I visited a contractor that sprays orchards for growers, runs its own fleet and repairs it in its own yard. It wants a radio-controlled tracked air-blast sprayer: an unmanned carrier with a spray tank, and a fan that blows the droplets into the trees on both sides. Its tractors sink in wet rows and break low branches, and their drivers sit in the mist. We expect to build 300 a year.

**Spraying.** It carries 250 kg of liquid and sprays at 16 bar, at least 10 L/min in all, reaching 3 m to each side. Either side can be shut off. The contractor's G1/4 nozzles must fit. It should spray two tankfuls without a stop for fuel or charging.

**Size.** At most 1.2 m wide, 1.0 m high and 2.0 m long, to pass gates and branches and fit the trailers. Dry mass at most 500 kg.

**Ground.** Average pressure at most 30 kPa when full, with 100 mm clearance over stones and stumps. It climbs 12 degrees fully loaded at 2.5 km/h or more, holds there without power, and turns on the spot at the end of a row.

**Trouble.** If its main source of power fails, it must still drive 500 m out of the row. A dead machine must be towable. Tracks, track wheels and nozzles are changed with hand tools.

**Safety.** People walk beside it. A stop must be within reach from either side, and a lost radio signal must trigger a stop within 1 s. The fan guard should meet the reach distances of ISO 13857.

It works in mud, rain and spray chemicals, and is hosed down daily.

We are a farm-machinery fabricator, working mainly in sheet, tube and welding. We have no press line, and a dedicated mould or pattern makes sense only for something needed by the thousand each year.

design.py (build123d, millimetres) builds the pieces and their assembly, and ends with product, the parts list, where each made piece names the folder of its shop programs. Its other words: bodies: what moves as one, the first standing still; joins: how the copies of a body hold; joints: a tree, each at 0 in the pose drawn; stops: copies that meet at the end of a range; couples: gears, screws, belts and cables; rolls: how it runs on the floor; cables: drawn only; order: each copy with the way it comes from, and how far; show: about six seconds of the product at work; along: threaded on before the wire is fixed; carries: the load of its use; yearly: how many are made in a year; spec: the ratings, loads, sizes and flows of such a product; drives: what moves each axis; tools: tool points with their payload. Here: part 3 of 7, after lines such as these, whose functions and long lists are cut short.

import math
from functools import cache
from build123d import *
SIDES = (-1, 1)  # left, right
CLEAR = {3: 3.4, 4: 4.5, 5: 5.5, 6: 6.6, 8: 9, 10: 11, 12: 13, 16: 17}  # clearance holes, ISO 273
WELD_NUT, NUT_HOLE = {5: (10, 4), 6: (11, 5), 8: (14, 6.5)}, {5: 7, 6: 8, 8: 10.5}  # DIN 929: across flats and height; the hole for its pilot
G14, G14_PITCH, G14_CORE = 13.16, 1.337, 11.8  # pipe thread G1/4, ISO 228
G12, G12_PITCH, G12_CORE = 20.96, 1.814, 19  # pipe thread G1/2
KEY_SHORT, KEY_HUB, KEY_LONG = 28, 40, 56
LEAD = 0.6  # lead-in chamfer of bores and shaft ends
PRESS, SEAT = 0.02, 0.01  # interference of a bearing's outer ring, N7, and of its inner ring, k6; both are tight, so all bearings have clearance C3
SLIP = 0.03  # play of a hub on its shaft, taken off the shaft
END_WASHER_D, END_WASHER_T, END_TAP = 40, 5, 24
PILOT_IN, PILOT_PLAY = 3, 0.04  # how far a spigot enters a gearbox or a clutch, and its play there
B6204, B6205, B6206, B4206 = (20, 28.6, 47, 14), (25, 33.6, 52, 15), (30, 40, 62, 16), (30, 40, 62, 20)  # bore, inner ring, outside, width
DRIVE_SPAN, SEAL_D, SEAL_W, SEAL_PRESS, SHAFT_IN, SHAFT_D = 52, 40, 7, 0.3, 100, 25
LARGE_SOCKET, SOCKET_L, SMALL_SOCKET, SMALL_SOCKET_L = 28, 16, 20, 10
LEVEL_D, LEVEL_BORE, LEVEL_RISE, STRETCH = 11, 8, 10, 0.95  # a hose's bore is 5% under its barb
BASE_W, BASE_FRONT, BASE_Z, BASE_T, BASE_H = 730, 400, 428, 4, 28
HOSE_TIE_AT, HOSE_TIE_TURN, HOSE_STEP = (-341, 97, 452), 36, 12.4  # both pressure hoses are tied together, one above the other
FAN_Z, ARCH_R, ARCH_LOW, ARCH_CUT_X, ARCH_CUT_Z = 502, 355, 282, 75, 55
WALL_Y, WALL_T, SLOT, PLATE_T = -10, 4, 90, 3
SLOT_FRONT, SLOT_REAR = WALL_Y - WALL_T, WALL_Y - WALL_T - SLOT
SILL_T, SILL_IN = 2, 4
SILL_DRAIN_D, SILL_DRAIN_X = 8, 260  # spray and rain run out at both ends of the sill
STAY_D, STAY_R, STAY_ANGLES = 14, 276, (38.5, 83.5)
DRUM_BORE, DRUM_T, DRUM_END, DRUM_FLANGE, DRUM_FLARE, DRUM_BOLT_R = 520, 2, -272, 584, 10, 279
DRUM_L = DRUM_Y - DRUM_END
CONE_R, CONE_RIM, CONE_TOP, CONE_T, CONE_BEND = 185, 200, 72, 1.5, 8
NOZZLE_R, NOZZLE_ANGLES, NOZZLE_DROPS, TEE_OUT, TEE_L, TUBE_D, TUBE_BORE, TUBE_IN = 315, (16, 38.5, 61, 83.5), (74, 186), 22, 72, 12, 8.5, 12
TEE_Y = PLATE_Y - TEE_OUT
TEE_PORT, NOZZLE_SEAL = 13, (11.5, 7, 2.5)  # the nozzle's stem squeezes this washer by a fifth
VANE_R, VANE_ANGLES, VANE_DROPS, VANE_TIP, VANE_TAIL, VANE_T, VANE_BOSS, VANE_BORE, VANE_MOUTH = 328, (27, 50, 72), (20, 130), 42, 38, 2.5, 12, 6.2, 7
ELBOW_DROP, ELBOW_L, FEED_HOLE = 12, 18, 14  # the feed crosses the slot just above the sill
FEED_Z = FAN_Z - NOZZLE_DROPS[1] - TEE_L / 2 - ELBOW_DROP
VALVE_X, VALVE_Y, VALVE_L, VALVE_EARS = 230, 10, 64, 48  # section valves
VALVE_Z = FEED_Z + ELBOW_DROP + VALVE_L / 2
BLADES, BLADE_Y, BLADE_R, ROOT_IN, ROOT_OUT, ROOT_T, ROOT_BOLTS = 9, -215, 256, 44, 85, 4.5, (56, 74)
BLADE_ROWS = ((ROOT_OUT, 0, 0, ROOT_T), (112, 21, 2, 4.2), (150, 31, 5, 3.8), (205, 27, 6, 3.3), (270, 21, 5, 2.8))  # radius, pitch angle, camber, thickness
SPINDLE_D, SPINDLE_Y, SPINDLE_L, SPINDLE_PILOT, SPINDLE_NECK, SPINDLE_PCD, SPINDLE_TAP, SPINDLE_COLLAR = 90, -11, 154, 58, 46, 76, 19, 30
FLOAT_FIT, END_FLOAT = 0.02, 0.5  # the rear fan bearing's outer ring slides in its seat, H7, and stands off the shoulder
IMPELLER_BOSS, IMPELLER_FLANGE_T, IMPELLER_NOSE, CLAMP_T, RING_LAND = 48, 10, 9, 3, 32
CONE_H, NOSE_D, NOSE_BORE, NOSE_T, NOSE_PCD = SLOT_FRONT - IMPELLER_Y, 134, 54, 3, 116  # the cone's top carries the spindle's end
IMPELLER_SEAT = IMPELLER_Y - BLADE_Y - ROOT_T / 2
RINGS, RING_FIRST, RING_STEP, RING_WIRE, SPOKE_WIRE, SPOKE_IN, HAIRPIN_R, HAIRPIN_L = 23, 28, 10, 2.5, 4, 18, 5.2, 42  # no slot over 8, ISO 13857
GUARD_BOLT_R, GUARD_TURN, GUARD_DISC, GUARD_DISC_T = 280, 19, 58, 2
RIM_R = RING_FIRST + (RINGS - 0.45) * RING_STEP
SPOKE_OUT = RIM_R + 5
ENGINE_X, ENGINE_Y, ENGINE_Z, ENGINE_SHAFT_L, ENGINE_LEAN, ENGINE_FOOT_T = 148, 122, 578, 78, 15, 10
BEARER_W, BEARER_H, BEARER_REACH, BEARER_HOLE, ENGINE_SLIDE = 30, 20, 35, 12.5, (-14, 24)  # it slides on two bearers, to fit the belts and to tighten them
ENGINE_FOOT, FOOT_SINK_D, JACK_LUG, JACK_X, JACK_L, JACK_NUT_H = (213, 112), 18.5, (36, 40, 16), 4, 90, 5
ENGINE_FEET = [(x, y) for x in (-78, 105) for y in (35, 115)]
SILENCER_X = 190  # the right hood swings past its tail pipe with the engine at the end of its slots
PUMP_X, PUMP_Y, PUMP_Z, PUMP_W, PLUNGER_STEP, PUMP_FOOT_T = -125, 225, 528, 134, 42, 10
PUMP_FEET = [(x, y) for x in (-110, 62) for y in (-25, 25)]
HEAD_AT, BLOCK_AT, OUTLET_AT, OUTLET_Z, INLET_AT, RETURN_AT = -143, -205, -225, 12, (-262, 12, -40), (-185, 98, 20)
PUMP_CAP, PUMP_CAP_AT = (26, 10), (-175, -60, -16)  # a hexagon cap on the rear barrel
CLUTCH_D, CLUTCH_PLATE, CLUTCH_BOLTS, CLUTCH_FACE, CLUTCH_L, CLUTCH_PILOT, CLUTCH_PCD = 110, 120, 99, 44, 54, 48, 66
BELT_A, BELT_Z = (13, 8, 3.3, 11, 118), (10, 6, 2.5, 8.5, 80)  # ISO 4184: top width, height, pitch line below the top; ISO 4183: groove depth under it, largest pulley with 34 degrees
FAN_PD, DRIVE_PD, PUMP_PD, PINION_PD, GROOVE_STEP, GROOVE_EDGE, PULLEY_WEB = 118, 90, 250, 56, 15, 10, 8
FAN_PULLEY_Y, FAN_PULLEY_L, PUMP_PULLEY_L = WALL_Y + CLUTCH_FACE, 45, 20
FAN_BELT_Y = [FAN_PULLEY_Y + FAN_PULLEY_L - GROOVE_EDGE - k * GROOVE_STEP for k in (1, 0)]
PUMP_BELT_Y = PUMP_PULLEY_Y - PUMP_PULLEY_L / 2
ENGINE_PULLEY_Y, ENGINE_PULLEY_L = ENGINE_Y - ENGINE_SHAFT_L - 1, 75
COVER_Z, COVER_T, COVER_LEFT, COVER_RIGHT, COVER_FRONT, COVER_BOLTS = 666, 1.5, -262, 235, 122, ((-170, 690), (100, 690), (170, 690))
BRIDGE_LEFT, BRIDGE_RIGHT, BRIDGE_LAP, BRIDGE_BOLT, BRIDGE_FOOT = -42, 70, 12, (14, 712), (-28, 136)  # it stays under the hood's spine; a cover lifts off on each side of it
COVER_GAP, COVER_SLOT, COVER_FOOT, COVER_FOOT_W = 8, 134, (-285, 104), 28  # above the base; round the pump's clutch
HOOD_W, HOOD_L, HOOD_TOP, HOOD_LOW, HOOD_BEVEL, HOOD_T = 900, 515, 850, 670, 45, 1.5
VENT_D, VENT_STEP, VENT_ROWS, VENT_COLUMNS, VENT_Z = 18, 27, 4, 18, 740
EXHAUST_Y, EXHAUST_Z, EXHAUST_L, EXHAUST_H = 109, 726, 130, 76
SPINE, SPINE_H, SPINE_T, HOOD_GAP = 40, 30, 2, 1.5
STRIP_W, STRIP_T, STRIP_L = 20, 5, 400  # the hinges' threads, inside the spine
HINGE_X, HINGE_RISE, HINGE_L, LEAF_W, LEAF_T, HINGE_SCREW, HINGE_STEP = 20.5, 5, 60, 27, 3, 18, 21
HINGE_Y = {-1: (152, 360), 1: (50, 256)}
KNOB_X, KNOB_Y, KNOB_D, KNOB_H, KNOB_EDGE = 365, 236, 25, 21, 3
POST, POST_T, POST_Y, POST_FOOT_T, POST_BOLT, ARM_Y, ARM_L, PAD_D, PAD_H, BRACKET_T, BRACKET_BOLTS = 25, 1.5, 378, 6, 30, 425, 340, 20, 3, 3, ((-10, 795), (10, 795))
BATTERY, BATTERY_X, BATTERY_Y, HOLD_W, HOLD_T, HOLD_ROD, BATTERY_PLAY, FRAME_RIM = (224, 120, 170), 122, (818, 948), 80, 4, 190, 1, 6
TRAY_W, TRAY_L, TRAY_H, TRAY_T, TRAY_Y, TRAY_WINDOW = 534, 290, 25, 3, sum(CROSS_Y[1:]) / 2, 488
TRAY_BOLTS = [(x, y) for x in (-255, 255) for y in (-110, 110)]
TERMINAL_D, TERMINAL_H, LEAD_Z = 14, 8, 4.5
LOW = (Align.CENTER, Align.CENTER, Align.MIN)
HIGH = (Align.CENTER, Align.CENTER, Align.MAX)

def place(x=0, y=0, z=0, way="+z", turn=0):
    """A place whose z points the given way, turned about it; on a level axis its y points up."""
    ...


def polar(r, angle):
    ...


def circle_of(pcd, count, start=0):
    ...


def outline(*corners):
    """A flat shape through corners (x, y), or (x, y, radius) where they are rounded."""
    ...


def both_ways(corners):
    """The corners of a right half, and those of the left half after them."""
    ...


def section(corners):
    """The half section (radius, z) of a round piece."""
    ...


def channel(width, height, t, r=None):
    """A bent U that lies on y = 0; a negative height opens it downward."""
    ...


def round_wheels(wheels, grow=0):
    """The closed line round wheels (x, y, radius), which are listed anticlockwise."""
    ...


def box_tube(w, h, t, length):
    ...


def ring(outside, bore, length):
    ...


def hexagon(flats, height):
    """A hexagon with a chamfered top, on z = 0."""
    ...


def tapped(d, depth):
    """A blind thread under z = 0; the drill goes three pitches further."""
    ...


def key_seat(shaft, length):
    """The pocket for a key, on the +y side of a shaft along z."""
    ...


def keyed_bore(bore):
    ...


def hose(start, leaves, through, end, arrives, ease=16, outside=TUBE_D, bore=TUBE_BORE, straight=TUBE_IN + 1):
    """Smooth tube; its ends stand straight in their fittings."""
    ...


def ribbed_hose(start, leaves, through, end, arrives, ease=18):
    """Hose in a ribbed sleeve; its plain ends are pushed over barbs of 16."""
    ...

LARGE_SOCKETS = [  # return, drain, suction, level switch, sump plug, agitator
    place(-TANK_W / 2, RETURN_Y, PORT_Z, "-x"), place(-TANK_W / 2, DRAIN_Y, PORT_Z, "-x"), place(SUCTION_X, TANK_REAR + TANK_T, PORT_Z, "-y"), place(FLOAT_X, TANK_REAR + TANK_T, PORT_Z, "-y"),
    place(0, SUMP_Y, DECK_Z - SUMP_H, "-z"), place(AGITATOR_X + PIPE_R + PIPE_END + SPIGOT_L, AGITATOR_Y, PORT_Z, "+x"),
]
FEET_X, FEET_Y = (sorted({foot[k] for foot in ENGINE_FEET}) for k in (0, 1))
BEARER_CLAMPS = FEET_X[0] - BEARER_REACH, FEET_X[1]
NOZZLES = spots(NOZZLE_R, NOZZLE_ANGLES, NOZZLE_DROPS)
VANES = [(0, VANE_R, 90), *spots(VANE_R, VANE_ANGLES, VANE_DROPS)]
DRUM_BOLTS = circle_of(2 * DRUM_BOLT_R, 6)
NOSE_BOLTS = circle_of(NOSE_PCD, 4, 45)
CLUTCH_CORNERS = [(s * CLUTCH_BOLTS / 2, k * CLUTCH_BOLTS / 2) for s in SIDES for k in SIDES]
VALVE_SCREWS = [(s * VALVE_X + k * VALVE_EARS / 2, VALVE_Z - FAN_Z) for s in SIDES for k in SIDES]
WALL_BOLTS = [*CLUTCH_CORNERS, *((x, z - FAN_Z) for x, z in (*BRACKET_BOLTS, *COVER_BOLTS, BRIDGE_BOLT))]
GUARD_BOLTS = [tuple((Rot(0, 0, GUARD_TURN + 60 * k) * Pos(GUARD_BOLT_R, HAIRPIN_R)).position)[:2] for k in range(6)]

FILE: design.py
def arch():
    with BuildSketch() as shape:
        with BuildLine():
            ThreePointArc((ARCH_R, 0), (0, ARCH_R), (-ARCH_R, 0))
            Polyline((-ARCH_R, 0), (-ARCH_R, ARCH_CUT_Z - ARCH_LOW), (ARCH_CUT_X - ARCH_R, -ARCH_LOW), (ARCH_R - ARCH_CUT_X, -ARCH_LOW), (ARCH_R, ARCH_CUT_Z - ARCH_LOW), (ARCH_R, 0))
        make_face()
        with Locations(*[v[:2] for v in VANES]):
            Circle(CLEAR[6] / 2, mode=Mode.SUBTRACT)
    return shape.sketch


def make_fan_wall():
    with BuildPart() as wall:
        with BuildSketch():
            add(arch())
            Circle(SPINDLE_PILOT / 2 + 0.15, mode=Mode.SUBTRACT)
            for holes, d in ((circle_of(SPINDLE_PCD, 4), CLEAR[6]), (WALL_BOLTS, NUT_HOLE[6]), (VALVE_SCREWS, NUT_HOLE[5]), ([(s * VALVE_X, FEED_Z - FAN_Z) for s in SIDES], FEED_HOLE)):
                with Locations(*holes):
                    Circle(d / 2, mode=Mode.SUBTRACT)
        extrude(amount=WALL_T)
    return wall.part


def make_nozzle_plate():
    with BuildPart() as plate:
        with BuildSketch():
            add(arch())
            Circle(DRUM_BORE / 2, mode=Mode.SUBTRACT)
            with Locations(*[n[:2] for n in NOZZLES]):
                Circle(6.8, mode=Mode.SUBTRACT)  # G1/4 passes
            with Locations(*DRUM_BOLTS):
                Circle(NUT_HOLE[6] / 2, mode=Mode.SUBTRACT)
            with Locations(*[(s * NOZZLE_R, FEED_Z - FAN_Z) for s in SIDES]):
                Circle(FEED_HOLE / 2, mode=Mode.SUBTRACT)
        extrude(amount=PLATE_T)
    return plate.part


def make_fan_sill():
    """Closes the slot at the bottom."""
    slope = math.atan2(ARCH_CUT_Z, ARCH_CUT_X)
    x, y, run = ARCH_R - ARCH_CUT_X - SILL_IN * math.tan(slope / 2), SILL_IN - ARCH_LOW, 88
    tip = (x + run * math.cos(slope), y + run * math.sin(slope))
    with BuildPart() as sill:
        extrude(outline(*both_ways([(x, y, 2 * SILL_T), tip, (tip[0] - SILL_T * math.sin(slope), tip[1] + SILL_T * math.cos(slope)), (x - SILL_T * math.tan(slope / 2), y + SILL_T, SILL_T)])), SLOT)
        with Locations(*[place(s * SILL_DRAIN_X, y + SILL_T, SLOT / 2, "+y") for s in SIDES]):
            Hole(SILL_DRAIN_D / 2)
    return sill.part


def make_fan_stay():
    with BuildPart() as stay:
        Cylinder(STAY_D / 2, SLOT, align=LOW)
    return stay.part


CONE_SLOPE = math.atan2(CONE_H - CONE_T, CONE_R - CONE_TOP)
CONE_INSIDE = [(SPINDLE_D / 2 + 0.4, CONE_T), (CONE_TOP, CONE_T, CONE_BEND), (CONE_R, CONE_H, CONE_BEND + CONE_T), (CONE_RIM, CONE_H)]


def make_air_cone():
    """It turns the air outward; z runs from its top to the wall."""
    lean = CONE_T * math.tan(CONE_SLOPE / 2)
    with BuildPart() as cone:
        revolve(section([*CONE_INSIDE, (CONE_RIM, CONE_H - CONE_T), (CONE_R + lean, CONE_H - CONE_T, CONE_BEND), (CONE_TOP + lean, 0, CONE_BEND + CONE_T), (CONE_INSIDE[0][0], 0)]), Axis.Z)
        with Locations(*NOSE_BOLTS):
            Cylinder(NUT_HOLE[6] / 2, CONE_T, align=LOW, mode=Mode.SUBTRACT)
    return cone.part


def make_nose_plate():
    """It ties the spindle housing's free end to the cone."""
    with BuildPart() as plate:
        add(ring(NOSE_D, NOSE_BORE, NOSE_T))
        with Locations(*circle_of(SPINDLE_PCD, 4), *NOSE_BOLTS):
            Hole(CLEAR[6] / 2)
    return plate.part


DRUM_INSIDE = [(DRUM_BORE / 2, 0), (DRUM_BORE / 2, DRUM_L, DRUM_FLARE + DRUM_T), (DRUM_FLANGE / 2, DRUM_L)]


def make_fan_drum():
    r = DRUM_BORE / 2 + DRUM_T
    with BuildPart() as drum:
        revolve(section([*DRUM_INSIDE, (DRUM_FLANGE / 2, DRUM_L - DRUM_T), (r, DRUM_L - DRUM_T, DRUM_FLARE), (r, 0)]), Axis.Z)
        with Locations(*GUARD_BOLTS):
            Hole(CLEAR[6] / 2)
    return drum.part


def make_drum_flange():
    with BuildPart() as flange:
        add(ring(DRUM_FLANGE, DRUM_BORE, PLATE_T))
        with Locations(*DRUM_BOLTS):
            Hole(CLEAR[6] / 2)
    return flange.part


HALF_TURNS = [RING_FIRST + k * RING_STEP / 2 for k in range(2 * RINGS)]


def make_guard_wire():
    """One wire, wound in half circles that each grow by half a step."""
    with BuildPart() as wire:
        with BuildLine() as line:
            for k, radius in enumerate(HALF_TURNS):
                CenterArc(((-1) ** k * RING_STEP / 4, 0), radius, 180 * (k + 1), -180)
        with BuildSketch(Plane.XZ):
            with Locations((RING_STEP / 4 - RING_FIRST, 0)):
                Circle(RING_WIRE / 2)
        sweep(path=line.wire())
    return wire.part


def make_guard_rim():
    """A closed ring behind the spokes; it keeps fingers out between the last turn and the drum."""
    with BuildPart() as rim:
        Torus(RIM_R, SPOKE_WIRE / 2)
    return rim.part


def make_guard_spoke():
    with BuildPart() as spoke:
        with Locations(place(SPOKE_IN, way="+x")):
            Cylinder(SPOKE_WIRE / 2, SPOKE_OUT - SPOKE_IN, align=LOW)
    return spoke.part


def make_guard_leg():
    """A spoke that ends in a hairpin round its screw."""
    with BuildPart() as leg:
        with BuildLine() as line:
            Line((SPOKE_IN, 0), (GUARD_BOLT_R, 0))
            ThreePointArc((GUARD_BOLT_R, 0), (GUARD_BOLT_R + HAIRPIN_R, HAIRPIN_R), (GUARD_BOLT_R, 2 * HAIRPIN_R))
            Line((GUARD_BOLT_R, 2 * HAIRPIN_R), (GUARD_BOLT_R - HAIRPIN_L, 2 * HAIRPIN_R))
        with BuildSketch(Plane.YZ.offset(SPOKE_IN)):
            Circle(SPOKE_WIRE / 2)
        sweep(path=line.wire())
    return leg.part


def make_guard_disc():
    """It lies behind the spokes like the rim, so that the wire's first turn can overlap it."""
    with BuildPart() as disc:
        Cylinder(GUARD_DISC / 2, GUARD_DISC_T, align=LOW)
    return disc.part


def make_air_vane():
    """A ribbed flap on a hollow pivot along z; x points outward, and the mould opens along y."""
    half = SLOT / 2 - 3
    with BuildPart() as vane:
        with BuildSketch(Plane.YZ) as ribbed:
            Rectangle(VANE_T, SLOT)
            with GridLocations(0, 18, 1, 4):
                Rectangle(VANE_BOSS, 1.8)
            fillet([v for v in ribbed.vertices() if abs(v.X) < VANE_T and abs(v.Y) < half], 0.8)
        extrude(amount=VANE_TIP, both=True)
        edge = VANE_T / 2 + 0.9
        extrude(outline((VANE_TIP + 1, -edge), (VANE_TIP + 1, edge), (0, 4.2), (-VANE_TAIL - 1, edge), (-VANE_TAIL - 1, -edge), (0, -4.2)), SLOT, both=True, mode=Mode.INTERSECT)
        extrude(Plane.XZ * outline((VANE_TIP, -half + 4, 5), (VANE_TIP, half - 4, 5), (0, half), (-VANE_TAIL, half - 12, 5), (-VANE_TAIL, 12 - half, 5), (0, -half)), VANE_BOSS, both=True, mode=Mode.INTERSECT)
        with BuildSketch() as boss:
            Circle(VANE_BOSS / 2)
            Rectangle(VANE_BOSS + 4, VANE_T)
            fillet([v for v in boss.vertices() if abs(v.X) < VANE_BOSS / 2 and v.Y], 1.2)
        extrude(amount=half - 4, both=True)
        Cylinder(VANE_BOSS / 2, SLOT)
        with Locations(place(), place(way="-z")):
            Cone(VANE_BORE / 2, VANE_MOUTH / 2, SLOT / 2, align=LOW, mode=Mode.SUBTRACT)
    return vane.part


def make_nozzle():
    """Roll-over body with drip stop and a 0.8 mm ceramic tip; the stem passes the plate along z, the tip points to +x."""
    # The stem turns in the body, so that it is screwed into the tee from the slot and the tip is aimed afterwards; drawn as one piece
    with BuildPart() as nozzle:
        Cylinder(G14 / 2, 14, align=LOW)
        with Locations(place(way="-z")):
            add(hexagon(19, 7))
            Cylinder(9.5, 60, align=LOW)
        with Locations(place(z=-48, way="+x")):
            Cylinder(8, 46, align=LOW)
            with Locations((0, 0, 16)):
                add(hexagon(19, 9))
            with Locations((0, 0, 30)):
                Cylinder(9.5, 14, align=LOW)
            with Locations((0, 0, 46)):
                Cylinder(6.5, 18, align=LOW)
                with Locations((0, 0, 6)):
                    add(hexagon(15, 8))
        with Locations(place(z=-22, way="+x")):
            Cylinder(8.5, 24, align=LOW)
            with Locations((0, 0, 20)):
                add(hexagon(21, 11))
        with Locations(place(z=-48, way="+x")):
            Cylinder(2.5, 62, align=LOW, mode=Mode.SUBTRACT)
            Cylinder(0.4, 64, align=LOW, mode=Mode.SUBTRACT)
        with Locations((0, 0, 14)):
            Cylinder(3.5, 66, align=HIGH, mode=Mode.SUBTRACT)
    return nozzle.part

def make_tee():
    """G1/4 branch on z = 0, compression ends along y."""
    with BuildPart() as tee:
        add(hexagon(17, TEE_PORT + 2))
        Cylinder(6, TEE_OUT, align=LOW)
        for way in ("+y", "-y"):
            with Locations(place(z=TEE_OUT, way=way)):
                Cylinder(6.5, TEE_L / 2 - 12, align=LOW)
                with Locations((0, 0, 15)):
                    add(hexagon(14.5, 5))
                with Locations((0, 0, TEE_L / 2 - 13)):
                    add(hexagon(16, 13))
                with Locations((0, 0, TEE_L / 2)):
                    Cylinder(TUBE_D / 2, TUBE_IN, align=HIGH, mode=Mode.SUBTRACT)
        with Locations(place(z=TEE_OUT, way="+y")):
            Cylinder(4, TEE_L, mode=Mode.SUBTRACT)
        Cylinder(3.5, TEE_OUT, align=LOW, mode=Mode.SUBTRACT)
        Cylinder(G14 / 2, TEE_PORT, align=LOW, mode=Mode.SUBTRACT)
    return tee.part


def make_nozzle_seal():
    return ring(*NOZZLE_SEAL)


def make_tee_plug():
    with BuildPart() as plug:
        Cylinder(TUBE_D / 2, TUBE_IN, align=HIGH)
        add(hexagon(14, 5))
    return plug.part


def make_link_tube(first):
    """From that tee of the right side down to the next one."""
    ends = []
    for (x, y, angle), way in zip(NOZZLES[6 + first :], (1, -1)):
        down = Vector(*polar(1, angle - 90))
        ends.append((Vector(x, y) + down * way * (TEE_L / 2 - TUBE_IN), down))
    return hose(*ends[0], [], *ends[1], ease=11)


def make_section_valve():
    """Solenoid valve on two ears; z stands off the wall, the liquid runs down y."""
    rise = VALVE_Y - WALL_Y
    with BuildPart() as valve:
        Box(VALVE_EARS + 14, 20, 3, align=LOW)
        Box(26, 34, rise + 12, align=LOW)
        with Locations((0, 0, rise + 12)):
            Cylinder(17, 40, align=LOW)
        for way in ("+y", "-y"):
            with Locations(place(z=rise, way=way)):
                add(hexagon(18, VALVE_L / 2))
                with Locations((0, 0, VALVE_L / 2)):
                    Cylinder(TUBE_D / 2, TUBE_IN, align=HIGH, mode=Mode.SUBTRACT)
        with Locations(place(z=rise, way="+y")):
            Cylinder(3.5, VALVE_L, mode=Mode.SUBTRACT)
        with GridLocations(VALVE_EARS, 0, 2, 1):
            Hole(CLEAR[5] / 2)
    return valve.part


def make_stem_elbow():
    """Its stem goes up into a compression end; it takes the tube along +y."""
    with BuildPart() as elbow:
        Sphere(7.5)
        Cylinder(TUBE_D / 2, ELBOW_DROP + TUBE_IN, align=LOW)
        with Locations(place(way="+y")):
            Cylinder(7.2, ELBOW_L - 9, align=LOW)
            with Locations((0, 0, ELBOW_L - 10)):
                add(hexagon(16, 10))
            with Locations((0, 0, ELBOW_L)):
                Cylinder(TUBE_D / 2, TUBE_IN, align=HIGH, mode=Mode.SUBTRACT)
            Cylinder(3.8, ELBOW_L, align=LOW, mode=Mode.SUBTRACT)
        with Locations((0, 0, -4)):
            Cylinder(4, ELBOW_DROP + TUBE_IN + 4, align=LOW, mode=Mode.SUBTRACT)
    return elbow.part


def make_feed_hose():
    """From the right section valve across the slot to the lowest tee; it lies in z = 0."""
    floor = ELBOW_L - TUBE_IN
    return hose((VALVE_X, VALVE_Y - floor, 0), (0, -1, 0), [], (NOZZLE_R, TEE_Y + floor, 0), (0, -1, 0), ease=25, straight=VALVE_Y - floor - SLOT_FRONT - 1)


HOSE_TIE = Pos(*HOSE_TIE_AT) * Rot(0, 0, HOSE_TIE_TURN) * place(way="-y")


def make_pressure_hose(s):
    """From a cock on the pump, through the tie and down through the base, to a section valve."""
    tied = [(HOSE_TIE * Pos(0, -HOSE_STEP * (s > 0), along)).position for along in {-1: (-50, 0, 40), 1: (-100, 0, 40)}[s]]
    through = {-1: [(-432, 165, 490), *tied, (-305, 5, 450), (-262, 3, 400)], 1: [(-446, 236, 514), *tied, (-285, 20, 440), (-240, 16, 404), (-100, 10, 404), (VALVE_X - 40, 10, 404)]}[s]
    start = (PUMP_X + OUTLET_AT - 42 + TUBE_IN, PUMP_Y + s * PLUNGER_STEP, PUMP_Z + OUTLET_Z)
    return hose(start, (-1, 0, 0), through, (s * VALVE_X, VALVE_Y, VALVE_Z + VALVE_L / 2 - TUBE_IN), (0, 0, -1), ease=24)


FILTER_AT = LARGE_SOCKETS[2] * Pos(0, 0, SOCKET_L)
RETURN_ELBOW = LARGE_SOCKETS[0] * Pos(0, 0, SOCKET_L) * Rot(0, 0, -90)


HOSE_ENDS = [  # each points into its hose: suction from the tank and at the pump, return at the tank and from the pump
    place(*(FILTER_AT * Pos(-24, 66, 17)).position, "-x"), place(*Vector(PUMP_X, PUMP_Y, PUMP_Z) + Vector(INLET_AT), "-x", 180),
    place(*(RETURN_ELBOW * Pos(0, 16, G12)).position, "-y", 90), place(*Vector(PUMP_X, PUMP_Y, PUMP_Z) + Vector(RETURN_AT), "-z", 180),
]


def make_suction_hose():
    through = [(-320, 392, 486), (-425, 345, 455), (-474, 305, 452), (-470, 250, 474)]
    return ribbed_hose(HOSE_ENDS[0].position, (-1, 0, 0), through, HOSE_ENDS[1].position, (1, 0, 0))


def make_return_hose():
    through = [(-376, 415, 424), (-326, 408, 456), (-311, 350, 458)]
    return ribbed_hose(HOSE_ENDS[2].position, (0, -1, 0), through, HOSE_ENDS[3].position, (0, 0, 1), ease=28)


# Impeller and spindle; z runs to the rear


def blade_skin(low, high):
    """What lies between two copies of the blade's middle surface; low and high count in thicknesses."""
    sections = []
    for x, pitch, camber, t in BLADE_ROWS:
        lines = [[Vector(x, y, y * math.tan(math.radians(pitch)) - camber * ((y / 55) ** 2 - 0.5) + k * t) for y in (-80, 0, 80)] for k in (low, high)]
        curves = [Edge.make_bezier(a, b * 2 - (a + c) / 2, c) for a, b, c in lines]
        sections.append(Wire([curves[0], Edge.make_line(lines[0][2], lines[1][2]), curves[1], Edge.make_line(lines[1][0], lines[0][0])]))
    return Solid.make_loft(sections)


def make_fan_blade():
    """x runs outward; the leading edge lies at +y."""
    with BuildPart() as blade:
        add(blade_skin(-0.5, 0.5))
        with BuildSketch():
            add(outline((ROOT_OUT - 10, -26), (ROOT_OUT, -26), (BLADE_R + 10, -66), (BLADE_R + 10, 66), (ROOT_OUT, 26), (ROOT_OUT - 10, 26)))
            Circle(BLADE_R, mode=Mode.INTERSECT)
        extrude(amount=80, both=True, mode=Mode.INTERSECT)
        with BuildSketch():
            add(outline((ROOT_IN, -13, 3), (ROOT_OUT, -26), (ROOT_OUT, 26), (ROOT_IN, 13, 3)))
            with Locations(*[(x, 0) for x in ROOT_BOLTS]):
                Circle(3.15, mode=Mode.SUBTRACT)
        extrude(amount=ROOT_T / 2, both=True)
    return blade.part


BLADE_TURN = 18
BLADE_BOLTS = [p for r in ROOT_BOLTS for p in circle_of(2 * r, BLADES, BLADE_TURN)]
IMPELLER_L = IMPELLER_SEAT + IMPELLER_NOSE


def make_impeller_hub():
    r, bore, back = IMPELLER_BOSS / 2, SHAFT_D / 2, IMPELLER_SEAT - IMPELLER_FLANGE_T
    with BuildPart() as hub:
        revolve(section([(bore + LEAD, 0), (RING_LAND / 2 + 2, 0), (r, 6), (r, back), (ROOT_OUT - 2, back), (ROOT_OUT - 1, back + 1), (ROOT_OUT - 1, IMPELLER_SEAT - 1), (ROOT_OUT - 2, IMPELLER_SEAT), (r, IMPELLER_SEAT),
                         (r, IMPELLER_L - LEAD), (r - LEAD, IMPELLER_L), (bore + LEAD, IMPELLER_L), (bore, IMPELLER_L - LEAD), (bore, LEAD)]), Axis.Z)
        extrude(keyed_bore(SHAFT_D), IMPELLER_L, mode=Mode.SUBTRACT)
        with Locations(*BLADE_BOLTS):
            Hole(3)
    return hub.part


def make_blade_clamp():
    with BuildPart() as clamp:
        add(ring(2 * ROOT_OUT - 2, IMPELLER_BOSS + 0.4, CLAMP_T))
        with Locations(*BLADE_BOLTS):
            Hole(CLEAR[6] / 2)
    return clamp.part


SPINDLE_FRONT = SPINDLE_Y - WALL_Y - PILOT_IN
SPINDLE_THREADS = [place(x, y, z, way) for z, way in ((SPINDLE_Y - SLOT_FRONT, "-z"), (SPINDLE_L, "+z")) for x, y in circle_of(SPINDLE_PCD, 4)]


def make_spindle_housing():
    """Its spigot passes the wall and centres the clutch's coil. The front bearing takes the fan's thrust, and the rear one floats."""
    r, seat, face, width = SPINDLE_D / 2, (B6205[2] - PRESS) / 2, SPINDLE_Y - SLOT_FRONT, B6205[3]
    sliding, shoulder = (B6205[2] + FLOAT_FIT) / 2, SPINDLE_L - width - END_FLOAT
    with BuildPart() as housing:
        revolve(section([(seat + LEAD, SPINDLE_FRONT), (SPINDLE_PILOT / 2 - LEAD, SPINDLE_FRONT), (SPINDLE_PILOT / 2, SPINDLE_FRONT + LEAD), (SPINDLE_PILOT / 2, face), (r - LEAD, face), (r, face + LEAD),
                         (r, SPINDLE_L - 1), (r - 1, SPINDLE_L), (sliding + LEAD, SPINDLE_L), (sliding, SPINDLE_L - LEAD), (sliding, shoulder), (SPINDLE_NECK / 2, shoulder),
                         (SPINDLE_NECK / 2, width), (seat, width), (seat, SPINDLE_FRONT + LEAD)]), Axis.Z)
        with Locations(*SPINDLE_THREADS):
            add(tapped(6, SPINDLE_TAP), mode=Mode.SUBTRACT)
    return housing.part


FAN_SHAFT_FRONT, FAN_SHAFT_REAR = SPINDLE_Y - WALL_Y - CLUTCH_L + 1, SPINDLE_L + IMPELLER_L - 1
FAN_KEYS = (FAN_SHAFT_FRONT / 2, SPINDLE_L + IMPELLER_L / 2)


def make_fan_shaft():
    r, slip, width = (SHAFT_D + SEAT) / 2, (SHAFT_D - SLIP) / 2, B6205[3]
    with BuildPart() as shaft:
        revolve(section([(0, FAN_SHAFT_FRONT), (slip - LEAD, FAN_SHAFT_FRONT), (slip, FAN_SHAFT_FRONT + LEAD), (slip, -1), (r, 0), (r, width), (SPINDLE_COLLAR / 2, width), (SPINDLE_COLLAR / 2, SPINDLE_L - width), (r, SPINDLE_L - width),
                         (r, SPINDLE_L), (slip, SPINDLE_L + 1), (slip, FAN_SHAFT_REAR - LEAD), (slip - LEAD, FAN_SHAFT_REAR), (0, FAN_SHAFT_REAR)]), Axis.Z)
        with Locations(*[(0, 0, z) for z in FAN_KEYS]):
            add(key_seat(SHAFT_D, KEY_SHORT), mode=Mode.SUBTRACT)
        with Locations(place(z=FAN_SHAFT_REAR), place(z=FAN_SHAFT_FRONT, way="-z")):
            add(tapped(10, END_TAP), mode=Mode.SUBTRACT)
    return shaft.part


# Belt drives


def flank(pitch_d, belt):
    """The slope of a groove's side, and of the belt that is bent into it: 34 degrees between the sides, 38 on a large pulley."""
    return math.tan(math.radians(17 if pitch_d <= belt[4] else 19))


def groove(pitch_d, z, belt):
    """The corners of a groove to ISO 4183, with z rising."""
    width, _, cords, depth, _ = belt
    top, narrow = pitch_d / 2 + cords, width / 2 - (cords + depth) * flank(pitch_d, belt)
    return [(top, z - width / 2), (pitch_d / 2 - depth, z - narrow), (pitch_d / 2 - depth, z + narrow), (top, z + width / 2)]


def make_engine_pulley():
    """z runs from the shaft's end toward the engine."""
    bore, large, small = SHAFT_D / 2, DRIVE_PD / 2 + BELT_A[2], PINION_PD / 2 + BELT_Z[2]
    step = FAN_BELT_Y[1] + GROOVE_EDGE - ENGINE_PULLEY_Y
    with BuildPart() as pulley:
        revolve(section([(bore + LEAD, 0), (large - 1, 0), (large, 1), *[c for y in FAN_BELT_Y for c in groove(DRIVE_PD, y - ENGINE_PULLEY_Y, BELT_A)], (large, step - 1), (large - 1, step), (small, step),
                         *groove(PINION_PD, PUMP_BELT_Y - ENGINE_PULLEY_Y, BELT_Z), (small, ENGINE_PULLEY_L - 1), (small - 1, ENGINE_PULLEY_L), (bore + LEAD, ENGINE_PULLEY_L), (bore, ENGINE_PULLEY_L - LEAD), (bore, LEAD)]), Axis.Z)
        extrude(keyed_bore(SHAFT_D), ENGINE_PULLEY_L, mode=Mode.SUBTRACT)
    return pulley.part


def clutch_pulley(pitch_d, length, grooves, belt):
    """A dished pulley whose web is screwed to a clutch's hub on z = 0."""
    bore, r, hollow = CLUTCH_PILOT / 2, pitch_d / 2 + belt[2], pitch_d / 2 - belt[3] - 5
    with BuildPart() as pulley:
        revolve(section([(bore + LEAD, 0), (r - 1, 0), (r, 1), *[c for z in grooves for c in groove(pitch_d, z, belt)], (r, length - 1), (r - 1, length), (hollow + 1, length), (hollow, length - 1), (hollow, PULLEY_WEB), (bore, PULLEY_WEB), (bore, LEAD)]), Axis.Z)
        with Locations(*circle_of(CLUTCH_PCD, 3, 90)):
            Hole(CLEAR[6] / 2)
    return pulley.part


def make_fan_pulley():
    return clutch_pulley(FAN_PD, FAN_PULLEY_L, [y - FAN_PULLEY_Y for y in FAN_BELT_Y], BELT_A)


def make_pump_pulley():
    return clutch_pulley(PUMP_PD, PUMP_PULLEY_L, [PUMP_PULLEY_L / 2], BELT_Z)


def make_belt(wheels, belt):
    width, height, cords = belt[:3]
    line = round_wheels(wheels)
    narrow = width / 2 - height * flank(2 * max(r for _, _, r in wheels), belt)
    with BuildPart() as part:
        with BuildSketch(Plane(line @ 0, (line % 0).cross(Vector(0, 0, 1)), line % 0)):
            Polygon((cords, -width / 2), (cords, width / 2), (cords - height, narrow), (cords - height, -narrow), align=None)
        sweep(path=line)
    return part.part


def make_fan_belt():
    return make_belt([(0, FAN_Z, FAN_PD / 2), (ENGINE_X, ENGINE_Z, DRIVE_PD / 2)], BELT_A)


def make_pump_belt():
    return make_belt([(PUMP_X, PUMP_Z, PUMP_PD / 2), (ENGINE_X, ENGINE_Z, PINION_PD / 2)], BELT_Z)


def make_clutch_coil():
    with BuildPart() as coil:
        with BuildSketch():
            RectangleRounded(CLUTCH_PLATE, CLUTCH_PLATE, 10)
            with Locations(*CLUTCH_CORNERS):
                Circle(CLEAR[6] / 2, mode=Mode.SUBTRACT)
        extrude(amount=3)
        Cylinder(CLUTCH_D / 2, 24, align=LOW)
        Cylinder((SPINDLE_PILOT + PILOT_PLAY) / 2, PILOT_IN + 1, align=LOW, mode=Mode.SUBTRACT)
        with Locations(*circle_of(SPINDLE_PCD, 4)):
            Cylinder(6.5, 6, align=LOW, mode=Mode.SUBTRACT)
        Hole(20.25)
    return coil.part


def make_clutch_rotor():
    # Rotor, armature and pulley hub part when the coil is off; they are drawn engaged, as one piece
    with BuildPart() as rotor:
        revolve(section([(0, -1), (RING_LAND / 2 + 1, -1), (20, 3), (20, 24.3), (CLUTCH_D / 2, 24.3), (CLUTCH_D / 2, 38), (42, 38), (42, CLUTCH_FACE), (CLUTCH_PILOT / 2 - 0.02, CLUTCH_FACE), (CLUTCH_PILOT / 2 - 0.02, CLUTCH_L - LEAD),
                         (CLUTCH_PILOT / 2 - LEAD, CLUTCH_L), (0, CLUTCH_L)]), Axis.Z)
        extrude(keyed_bore(SHAFT_D), CLUTCH_L, both=True, mode=Mode.SUBTRACT)
        with Locations(*[(x, y, CLUTCH_FACE) for x, y in circle_of(CLUTCH_PCD, 3, 90)]):
            Cylinder(3, 12, align=HIGH, mode=Mode.SUBTRACT)
    return rotor.part


# Two covers and the bridge between them make a box over the belts, which the fan's wall, the base and the engine close; their origin lies under the covers' roof, at the wall

COVER_L, COVER_LOW, COVER_BASE = COVER_FRONT - WALL_Y, BASE_Z + COVER_GAP - COVER_Z, BASE_Z - COVER_Z


def wall_lip(left, right, under, bolts):
    """It is folded up from a roof whose underside lies at that height."""
    t, top = COVER_T, bolts[0][1] - COVER_Z + 14
    with BuildPart() as lip:
        extrude(Plane.YZ.offset(left) * outline((0, under, 2 * t), (3 * t, under), (3 * t, under + t), (t, under + t, t), (t, top), (0, top)), right - left, dir=(1, 0, 0))
        with Locations(*[place(x, 0, z - COVER_Z, "+y") for x, z in bolts]):
            Cylinder(CLEAR[6] / 2, t, align=LOW, mode=Mode.SUBTRACT)
    return lip.part


def roof_and_side(inner, outer, length):
    t, way = COVER_T, math.copysign(COVER_T, outer)
    with BuildPart() as part:
        extrude(Plane.XZ.offset(-2.5 * t) * outline((inner, 0), (outer - way, 0, t), (outer - way, COVER_LOW), (outer, COVER_LOW), (outer, t, 2 * t), (inner, t)), length - 2.5 * t, dir=(0, 1, 0))
    return part.part


def make_belt_cover():
    """Over the pump's pulley; it lifts straight out under the opened left hood."""
    t, length, low, base = COVER_T, COVER_L, COVER_LOW, COVER_BASE
    left, right, toe, foot_y = COVER_LEFT, BRIDGE_LEFT + BRIDGE_LAP, COVER_FOOT[0] - 12, COVER_FOOT[1] - WALL_Y
    with BuildPart() as cover:
        add(roof_and_side(right, left, length - 2.5 * t))
        with Locations((left, length, low)):
            Box(t, 3 * t, -low - 2 * t, align=(Align.MIN, Align.MAX, Align.MIN))
        add(wall_lip(left + 8, right - 8, 0, COVER_BOLTS[:1]))
        # The front closes to 0.2 against the left side, for a weld
        extrude(Plane.YZ.offset(left + 2.5 * t) * outline((length - 3 * t, 0), (length - t, 0, t), (length - t, low), (length, low), (length, t, 2 * t), (length - 3 * t, t)), right - left - 2.5 * t, dir=(1, 0, 0))
        with Locations((left + t + 0.2, length, low)):
            Box(3 * t, t, -low - 2 * t, align=(Align.MIN, Align.MAX, Align.MIN))
        with BuildSketch(Plane(place(PUMP_X, length, low, "-y"))):
            SlotCenterToCenter(2 * (PUMP_Z - COVER_Z - low), COVER_SLOT, rotation=90)
        extrude(amount=t, mode=Mode.SUBTRACT)
        extrude(Plane.XZ.offset(-foot_y) * outline((left, low), (left, base + t, t), (toe, base + t), (toe, base), (left + t, base, 2 * t), (left + t, low)), COVER_FOOT_W / 2, both=True)
        with Locations((COVER_FOOT[0], foot_y, base)):
            Cylinder(CLEAR[6] / 2, t, align=LOW, mode=Mode.SUBTRACT)
    return cover.part


def make_right_belt_cover():
    """Over the engine's pulley; it lifts straight out under the opened right hood."""
    left = BRIDGE_RIGHT - BRIDGE_LAP
    with BuildPart() as cover:
        add(roof_and_side(left, COVER_RIGHT, COVER_L))
        add(wall_lip(left + 8, COVER_RIGHT - 8, 0, COVER_BOLTS[1:]))
    return cover.part


def make_cover_bridge():
    """It lies outside the belts' loops, and carries both covers' inner edges."""
    t, front, low, base, foot_y = COVER_T, COVER_L - COVER_T, COVER_LOW, COVER_BASE, BRIDGE_FOOT[1] - WALL_Y
    with BuildPart() as bridge:
        extrude(Plane.YZ.offset(BRIDGE_LEFT) * outline((2.5 * t, -t), (front - t, -t, t), (front - t, low), (front, low), (front, 0, 2 * t), (2.5 * t, 0)), BRIDGE_RIGHT - BRIDGE_LEFT, dir=(1, 0, 0))
        add(wall_lip(BRIDGE_LEFT + BRIDGE_LAP + 4, BRIDGE_RIGHT - BRIDGE_LAP - 4, -t, [BRIDGE_BOLT]))
        extrude(Plane.YZ.offset(BRIDGE_FOOT[0]) * outline((front, low), (front, base + t, t), (foot_y + 12, base + t), (foot_y + 12, base), (front - t, base, 2 * t), (front - t, low)), COVER_FOOT_W / 2, both=True)
        with Locations((BRIDGE_FOOT[0], foot_y, base)):
            Cylinder(CLEAR[6] / 2, t, align=LOW, mode=Mode.SUBTRACT)
    return bridge.part


# Engine; origin where the shaft leaves the case

ENGINE_LOW = BASE_Z + BEARER_H - ENGINE_Z
JACK_RISE = BEARER_H + ENGINE_FOOT_T / 2
BARREL = Pos(0, 80, 0) * Rot(0, 90 - ENGINE_LEAN, 0)
ENGINE_KEY = ENGINE_SHAFT_L / 2 + 2


def make_engine_block():
    with BuildPart() as block:
        with BuildSketch(Plane(place(0, 6, 0, "+y"))):
            add(outline((-75, ENGINE_LOW + 5), (55, ENGINE_LOW + 5), (55, -85, 20), (88, -55, 20), (88, 85, 40), (-88, 85, 40), (-88, -70, 15), (-75, -85)))
        extrude(amount=144)
        with BuildSketch(Plane.XY.offset(ENGINE_LOW)):
            with Locations((sum(FEET_X) / 2, sum(FEET_Y) / 2)):
                RectangleRounded(*ENGINE_FOOT, 12)
            with Locations(*ENGINE_FEET):
                Circle(CLEAR[8] / 2, mode=Mode.SUBTRACT)
        extrude(amount=ENGINE_FOOT_T)
        with Locations(place(way="+y")):
            Cylinder(60, 8, align=LOW)
        with Locations(BARREL):
            Cylinder(48, 200, align=LOW)
            with Locations(*[(0, 0, 106 + 9 * k) for k in range(10)]):
                Box(116, 120, 3)  # cooling fins
            with Locations((0, 0, 214)):
                Box(104, 108, 36)  # head
        with BuildSketch(Plane(BARREL * Pos(0, 0, 232))):
            RectangleRounded(92, 84, 26)
        extrude(amount=30, taper=10)  # valve cover
        with Locations(place(-40, 60, 108, "+y")):
            Cylinder(30, 110)  # starter motor
        with Locations((205, 40, 80), (185, 135, 80)):
            Cylinder(16, 40, align=LOW)  # exhaust and inlet ports
        with Locations(place(way="+y")):
            Cylinder(16.1, 40, align=LOW, mode=Mode.SUBTRACT)
    return block.part


def make_engine_generator():
    with BuildPart() as generator:
        with Locations(place(0, 150, 0, "+y")):
            Cylinder(104, 60, align=LOW)
            with PolarLocations(104, 18):
                with Locations((0, 0, 30)):
                    Box(8, 14, 40, mode=Mode.SUBTRACT)  # air slots
        with Locations((-108, 180, 0)):
            Box(28, 44, 44)  # terminal box
    return generator.part


def make_engine_cowl():
    """Blower housing, recoil starter, and air cleaner."""
    with BuildPart() as cowl:
        with BuildSketch(Plane(place(0, 210, 0, "+y"))):
            Circle(118)
            Rectangle(215, 140, rotation=180 - ENGINE_LEAN, align=(Align.MIN, Align.CENTER))
        extrude(amount=60)
        with Locations(place(0, 270, 0, "+y")):
            Cone(90, 80, 28, align=LOW)
            with PolarLocations(56, 12):
                with Locations((0, 0, 28)):
                    Box(34, 9, 10, mode=Mode.SUBTRACT)
        with BuildSketch(Plane.XY.offset(120)):
            with Locations((185, 180)):
                RectangleRounded(140, 130, 20)
        extrude(amount=100, taper=4)
    return cowl.part


def make_engine_silencer():
    """In its heat shield; the tail pipe points at the hood's window."""
    with BuildPart() as silencer:
        with Locations((SILENCER_X, 5, 120)):
            Box(150, 140, 100, align=LOW)
        fillet(silencer.edges().filter_by(Axis.X), 22)
        with Locations(*[(SILENCER_X - 50 + 20 * k, 5, 220) for k in range(6)]):
            Box(8, 80, 6, mode=Mode.SUBTRACT)
        with Locations(place(SILENCER_X + 70, EXHAUST_Y - ENGINE_Y, EXHAUST_Z - ENGINE_Z, "+x")):
            Cylinder(14, 22, align=LOW)
            Cylinder(12, 50, mode=Mode.SUBTRACT)
    return silencer.part


def make_engine_shaft():
    r = (SHAFT_D - SLIP) / 2
    shoulder = ENGINE_Y - ENGINE_PULLEY_Y - ENGINE_PULLEY_L
    with BuildPart() as shaft:
        revolve(section([(0, -39.8), (16, -39.8), (16, shoulder), (r, shoulder), (r, ENGINE_SHAFT_L - 1), (r - 1, ENGINE_SHAFT_L), (0, ENGINE_SHAFT_L)]), Axis.Z)
        with Locations((0, 0, ENGINE_KEY)):
            add(key_seat(SHAFT_D, KEY_LONG), mode=Mode.SUBTRACT)
        with Locations((0, 0, ENGINE_SHAFT_L)):
            add(tapped(10, END_TAP), mode=Mode.SUBTRACT)
    return shaft.part


def make_engine_bearer():
    """The foot under the crankcase is screwed onto it once, and its left end is clamped beside the crankcase; the right clamp passes the other foot."""
    with BuildPart() as bearer:
        with Locations((sum(BEARER_CLAMPS) / 2, 0, 0)):
            Box(BEARER_CLAMPS[1] - BEARER_CLAMPS[0] + BEARER_W, BEARER_W, BEARER_H, align=LOW)
        with Locations(*[(x, 0) for x in BEARER_CLAMPS]):
            Hole(BEARER_HOLE / 2)
        with Locations(place(FEET_X[0], way="-z")):
            CounterSinkHole(CLEAR[8] / 2, FOOT_SINK_D / 2, counter_sink_angle=90)
    return bearer.part


def make_jack_lug():
    """Its screw, along z, pushes the engine's foot away from fan and pump."""
    with BuildPart() as lug:
        with BuildSketch():
            add(outline(*both_ways([(JACK_LUG[0] / 2, -JACK_RISE), (JACK_LUG[0] / 2, JACK_LUG[1] - JACK_RISE, 10)])))
            Circle(5, mode=Mode.SUBTRACT)
        extrude(amount=JACK_LUG[2])
    return lug.part


# Pump; origin in the middle of the crankshaft, the head at -x

PUMP_LOW = BASE_Z - PUMP_Z
PUMP_KEY = PUMP_W / 2 + CLUTCH_L / 2
PLUNGERS = (-PLUNGER_STEP, 0, PLUNGER_STEP)


def make_pump_case():
    with BuildPart() as case:
        with BuildSketch(Plane.XZ):
            add(outline((HEAD_AT, -52), (-70, -62, 30), (48, -62, 25), (48, 62, 25), (-70, 62, 30), (HEAD_AT, 30)))
        extrude(amount=PUMP_W / 2 - 6, both=True)
        with Locations(*[(x, 0, -8) for x in (-128, -108, -88)]):
            Box(5, PUMP_W - 4, 70)  # ribs
        with Locations((-25, 0, PUMP_LOW)):
            Box(120, 90, 45, align=LOW)
        with BuildSketch(Plane.XY.offset(PUMP_LOW)):
            with Locations((sum(f[0] for f in PUMP_FEET) / 4, 0)):
                RectangleRounded(204, 84, 8)
            with Locations(*PUMP_FEET):
                SlotOverall(18, CLEAR[8], mode=Mode.SUBTRACT)
        extrude(amount=PUMP_FOOT_T)
        with Locations(place(0, -PUMP_W / 2, 0, "-y")):
            Box(CLUTCH_PLATE - 4, CLUTCH_PLATE - 4, 14, align=HIGH)
            add(ring(SPINDLE_PILOT, SPINDLE_NECK, PILOT_IN))  # centres the clutch's coil
            with Locations(*CLUTCH_CORNERS):
                Cylinder(3, 13, align=HIGH, mode=Mode.SUBTRACT)
            Cylinder(17.6, PUMP_W - 20, align=HIGH, mode=Mode.SUBTRACT)
        with Locations((0, 0, 62)):
            Cylinder(12, 24)  # oil filler
    return case.part


def make_pump_shaft():
    r, shoulder, end = (SHAFT_D - SLIP) / 2, PUMP_W / 2 - 1, PUMP_W / 2 + CLUTCH_L - 1
    with BuildPart() as shaft:
        revolve(section([(0, 20.2 - PUMP_W / 2), (17.5, 20.2 - PUMP_W / 2), (17.5, shoulder), (r, shoulder), (r, end - 1), (r - 1, end), (0, end)]), Axis.Z)
        with Locations((0, 0, PUMP_KEY)):
            add(key_seat(SHAFT_D, KEY_SHORT), mode=Mode.SUBTRACT)
        with Locations((0, 0, end)):
            add(tapped(10, END_TAP), mode=Mode.SUBTRACT)
    return shaft.part


def make_pump_head():
    """Three barrels with grease cups, valve block, suction and delivery manifolds, and the regulator."""
    low, (rx, ry, rz) = INLET_AT[2], RETURN_AT
    with BuildPart() as head:
        with BuildSketch(Plane(place(HEAD_AT, 0, -18, "-x"))):
            RectangleRounded(150, 52, 16)
        extrude(amount=10)
        for y in PLUNGERS:
            with Locations(place(HEAD_AT, y, -18, "-x")):
                Cylinder(16, HEAD_AT - BLOCK_AT, align=LOW)
            with Locations((BLOCK_AT, y, -18)):
                Cylinder(19, 46)
            with Locations((HEAD_AT - 24, y, -4)):
                Cylinder(5, 14, align=LOW)
                with Locations((0, 0, 12)):
                    add(hexagon(22, 18))
        with Locations(*[place(HEAD_AT - 10, s * 64, k * 14 - 18, "-x") for s in SIDES for k in SIDES]):
            add(hexagon(13, 7))  # flange nuts
        with Locations(place(*PUMP_CAP_AT, "-y")):
            Cylinder(10, 12, align=HIGH)
        with Locations(place(BLOCK_AT, -70, low, "-y")):
            add(hexagon(19, 7))  # the gallery's plug
        with BuildSketch(Plane.XZ):
            with Locations((BLOCK_AT - 12, low)):
                RectangleRounded(58, 30, 12)
            with Locations((BLOCK_AT, OUTLET_Z)):
                RectangleRounded(2 * (BLOCK_AT - OUTLET_AT), 26, 5)
        extrude(amount=70, both=True)
        with Locations(*[(BLOCK_AT - 40, 0, low + k * 8) for k in SIDES]):
            Box(8, 96, 3)  # ribs
        with Locations(*[place(BLOCK_AT - 36, y, low, "-x") for y in (-58, 58)]):
            add(hexagon(13, 14))
        with Locations(place(INLET_AT[0], INLET_AT[1], low, "-x")):
            Cylinder(11, 20, align=HIGH)
            Cylinder(8, 20, align=LOW)
        with Locations((BLOCK_AT, 58, OUTLET_Z + 10)):
            Cylinder(15, 60, align=LOW)
        with Locations((rx, ry, rz)):
            Cylinder(11, 36, align=LOW)
            Cylinder(8, 20, align=HIGH)
        with Locations(((rx + BLOCK_AT) / 2, (ry + 58) / 2, rz + 24)):
            Box(18, 48, 20, rotation=(0, 0, -26))
        with Locations((BLOCK_AT, -56, OUTLET_Z + 10)):
            Cylinder(6, 30, align=LOW)
        with Locations(place(BLOCK_AT, 0, low, "+y"), place(BLOCK_AT, 0, OUTLET_Z, "+y")):
            Cylinder(7, 128, mode=Mode.SUBTRACT)  # galleries
        with Locations(*[(BLOCK_AT, y, low) for y in PLUNGERS]):
            Cylinder(5, OUTLET_Z - low, align=LOW, mode=Mode.SUBTRACT)
        with Locations(place(BLOCK_AT, INLET_AT[1], low, "-x")):
            Cylinder(6.4, 90, align=LOW, mode=Mode.SUBTRACT)
        with Locations((rx, ry, rz + 24)):
            Cylinder(6.4, 44, align=HIGH, mode=Mode.SUBTRACT)
        with Locations(*[place(OUTLET_AT, s * PLUNGER_STEP, OUTLET_Z, "-x") for s in SIDES]):
            Cylinder(G14 / 2, 15, align=HIGH, mode=Mode.SUBTRACT)
    return head.part


def make_air_chamber():
    with BuildPart() as chamber:
        revolve(section([(0, 0), (12, 0), (12, 10), (31, 20, 8), (31, 115, 26), (0, 115)]), Axis.Z)
    return chamber.part


def make_regulator_knob():
    # With the lever that lifts the valve; both are drawn as set, in one piece
    with BuildPart() as knob:
        Cylinder(20, 30, align=LOW)
        with PolarLocations(22, 8):
            Hole(4)
        with BuildSketch(Plane.XZ):
            add(outline((-12, 0), (-12, 8), (-30, 8, 10), (-68, -4, 2), (-66, -12, 2), (-44, -18, 6), (-24, 0)))
        extrude(amount=8, both=True)
    return knob.part


def make_pump_gauge():
    """0 to 4 MPa; the dial faces +z, and its ticks are engraved."""
    with BuildPart() as gauge:
        with Locations((0, 38, 0)):
            Cylinder(26, 24)
            with Locations((0, 0, 12)):
                Cylinder(23, 4, mode=Mode.SUBTRACT)
                with PolarLocations(18, 9, -45, 270 * 9 / 8):
                    Box(6, 1, 5, mode=Mode.SUBTRACT)
        with Locations(place(way="+y")):
            add(hexagon(14, 14))
    return gauge.part


# Hood; origin on the machine's middle, in the top surface

HINGES = [place(s * HINGE_X, y, HOOD_TOP + HINGE_RISE, turn=90 - 90 * s) for s in SIDES for y in HINGE_Y[s]]
LEAF_SCREWS = [[at * Pos(way * HINGE_SCREW, k * HINGE_STEP, LEAF_T - HINGE_RISE) for at in HINGES for k in (-1, 0, 1)] for way in SIDES]  # on the spine, on the hood


def make_hood(s):
    t, half, inner, deep = HOOD_T, HOOD_W / 2, SPINE / 2 + HOOD_GAP, HOOD_LOW - HOOD_TOP
    lean, shoulder = t * math.tan(math.radians(22.5)), half - HOOD_BEVEL

    def side(*corners):
        return outline(*[(s * c[0], *c[1:]) for c in corners])

    with BuildPart() as hood:
        extrude(place(0, HOOD_L, 0, "-y") * side((inner, 0), (shoulder, 0, 2 * t), (half, -HOOD_BEVEL, 2 * t), (half, deep), (half - t, deep), (half - t, -HOOD_BEVEL - lean, t), (shoulder - lean, -t, t), (inner, -t)), HOOD_L - 2 * t)
        extrude(Plane.YZ.offset(s * inner) * outline((2 * t, 0), (2 * t, -t), (t, -t, t - 0.001), (t, -4 * t), (0, -4 * t), (0, 0, 2 * t - 0.001)), s * (shoulder - inner - 4))
        extrude(place(0, t, 0, "-y") * side((inner, -3 * t), (shoulder + 3 * t, -3 * t), (half, -HOOD_BEVEL), (half, deep), (inner, deep)), t)
        with BuildSketch(Plane.YZ.offset(s * half)):
            vents = [(HOOD_L / 2 + (i - (VENT_COLUMNS - 1) / 2) * VENT_STEP, VENT_Z + (k - (VENT_ROWS - 1) / 2) * VENT_STEP) for i in range(VENT_COLUMNS) for k in range(VENT_ROWS)]
            with Locations(*[(y, z - HOOD_TOP) for y, z in vents if s < 0 or abs(y - EXHAUST_Y) > EXHAUST_L / 2 or z > EXHAUST_Z + EXHAUST_H / 2]):
                Circle(VENT_D / 2)
            if s > 0:
                with Locations((EXHAUST_Y, EXHAUST_Z - HOOD_TOP)):
                    RectangleRounded(EXHAUST_L, EXHAUST_H, 4)
        extrude(amount=-s * t, mode=Mode.SUBTRACT)
        with Locations(*[(at.position.X, at.position.Y) for at in LEAF_SCREWS[1] if at.position.X * s > 0]):
            Hole(CLEAR[5] / 2)
        with Locations((s * KNOB_X, KNOB_Y)):
            Hole(CLEAR[6] / 2)
    return hood.part

def make_hinge_leaf(moves):
    """The pin lies along y; the hood's leaf has the middle knuckle."""
    way, top, knuckle = 1 if moves else -1, LEAF_T - HINGE_RISE, HINGE_L / 6
    with BuildPart() as leaf:
        with BuildSketch(Plane.XY.offset(-HINGE_RISE)):
            add(outline((way * 5.2, -HINGE_L / 2), (way * LEAF_W, -HINGE_L / 2, 4), (way * LEAF_W, HINGE_L / 2, 4), (way * 5.2, HINGE_L / 2)))
        extrude(amount=LEAF_T)
        with Locations(*[(way * HINGE_SCREW, k * HINGE_STEP, top) for k in (-1, 0, 1)]):
            CounterSinkHole(CLEAR[5] / 2, 5.6, counter_sink_angle=90)
        for y, length in [(0, knuckle - 0.15)] if moves else [(k * 2 * knuckle, knuckle) for k in SIDES]:
            with BuildSketch(Plane.XZ.offset(-y)):
                Circle(4.6)
                add(outline((way * 1.5, -3), (way * 4, -HINGE_RISE), (way * 8, -HINGE_RISE), (way * 8, top), (way * 2, 1)))
            extrude(amount=length, both=True)
        with Locations(place(way="+y")):
            Cylinder(2.05 if moves else 2, HINGE_L, mode=Mode.SUBTRACT if moves else Mode.ADD)
    return leaf.part


def make_hood_knob():
    with BuildPart() as knob:
        revolve(section([(3, 0), (7.5, 0), (7.5, 11), (KNOB_D / 2, 14), (KNOB_D / 2, KNOB_H, KNOB_EDGE), (0, KNOB_H), (0, 13), (3, 13)]), Axis.Z)
        with PolarLocations(15, 7):
            Hole(4)
    return knob.part


def make_hood_spine():
    """z runs forward from the fan's wall, y up."""
    with BuildPart() as spine:
        add(box_tube(SPINE, SPINE_H, SPINE_T, HOOD_L - WALL_Y))
        with Locations(*[place(-at.position.X, SPINE_H / 2, at.position.Y - WALL_Y, "+y") for at in LEAF_SCREWS[0]]):
            Cylinder(CLEAR[5] / 2, 2 * SPINE_T, align=HIGH, mode=Mode.SUBTRACT)
    return spine.part


def make_hinge_strip():
    """It begins at the hood's rear wall."""
    with BuildPart() as strip:
        with BuildSketch():
            RectangleRounded(STRIP_W, STRIP_L, 3, align=(Align.CENTER, Align.MIN))
            with Locations(*[(at.position.X, at.position.Y) for at in LEAF_SCREWS[0]]):
                Circle(2.5, mode=Mode.SUBTRACT)
        extrude(amount=STRIP_T)
    return strip.part


def make_hood_post():
    return box_tube(POST, POST, POST_T, HOOD_TOP - SPINE_H - BASE_Z - POST_FOOT_T)


def make_hood_arm():
    return box_tube(POST, POST, POST_T, ARM_L)


def make_post_foot():
    with BuildPart() as foot:
        with BuildSketch():
            RectangleRounded(2 * POST_BOLT + 24, POST + 13, 4)
            with Locations((-POST_BOLT, 0), (0, 0), (POST_BOLT, 0)):
                Circle(CLEAR[6] / 2, mode=Mode.SUBTRACT)
        extrude(amount=POST_FOOT_T)
    return foot.part


def make_spine_bracket():
    t = BRACKET_T
    with BuildPart() as bracket:
        extrude(Plane.YZ * outline((0, 0, 2 * t), (0, -40), (t, -40), (t, -t, t), (40, -t), (40, 0)), SPINE / 2 - 1, both=True)
        with Locations(*[place(x, 0, z - HOOD_TOP + SPINE_H, "+y") for x, z in BRACKET_BOLTS]):
            Cylinder(CLEAR[6] / 2, t, align=LOW, mode=Mode.SUBTRACT)
    return bracket.part


def make_hood_pad():
    with BuildPart() as pad:
        Cylinder(PAD_D / 2, PAD_H, align=HIGH)
    return pad.part


# Electrics

POSTS = {"traction": [(BATTERY[0] / 2 - 25, k * 35) for k in SIDES], "starter": [(24, k * 55) for k in SIDES]}


def make_battery(size, posts):
    with BuildPart() as battery:
        with BuildSketch():
            RectangleRounded(*size[:2], 6)
        extrude(amount=size[2])
        with Locations(*[(x, y, size[2]) for x, y in posts]):
            Cylinder(TERMINAL_D / 2, TERMINAL_H, align=LOW)
    return battery.part


def make_terminal_cover():
    """A rubber boot over a post and its lug; the lead leaves along +y."""
    with BuildPart() as cover:
        Cylinder(TERMINAL_D / 2 + 3, TERMINAL_H + 4, align=LOW)
        fillet(cover.edges().sort_by(Axis.Z)[-1], 2)
        Box(12, 18, 10, align=(Align.CENTER, Align.MIN, Align.MIN))
        Cylinder(TERMINAL_D / 2 * STRETCH, TERMINAL_H, align=LOW, mode=Mode.SUBTRACT)
        with Locations(place(z=LEAD_Z, way="+y")):
            Cylinder(3.7, 18, align=LOW, mode=Mode.SUBTRACT)
    return cover.part


def make_battery_tray():
    """The pack is wired on it, and it is bolted up under the belly pan."""
    with BuildPart() as part:
        extrude(Plane.YZ * channel(TRAY_L, -TRAY_H, TRAY_T), TRAY_W / 2, both=True)
        with Locations(*TRAY_BOLTS, *[(0, y - TRAY_Y) for y in BATTERY_Y]):
            Hole(CLEAR[8] / 2)
    return part.part
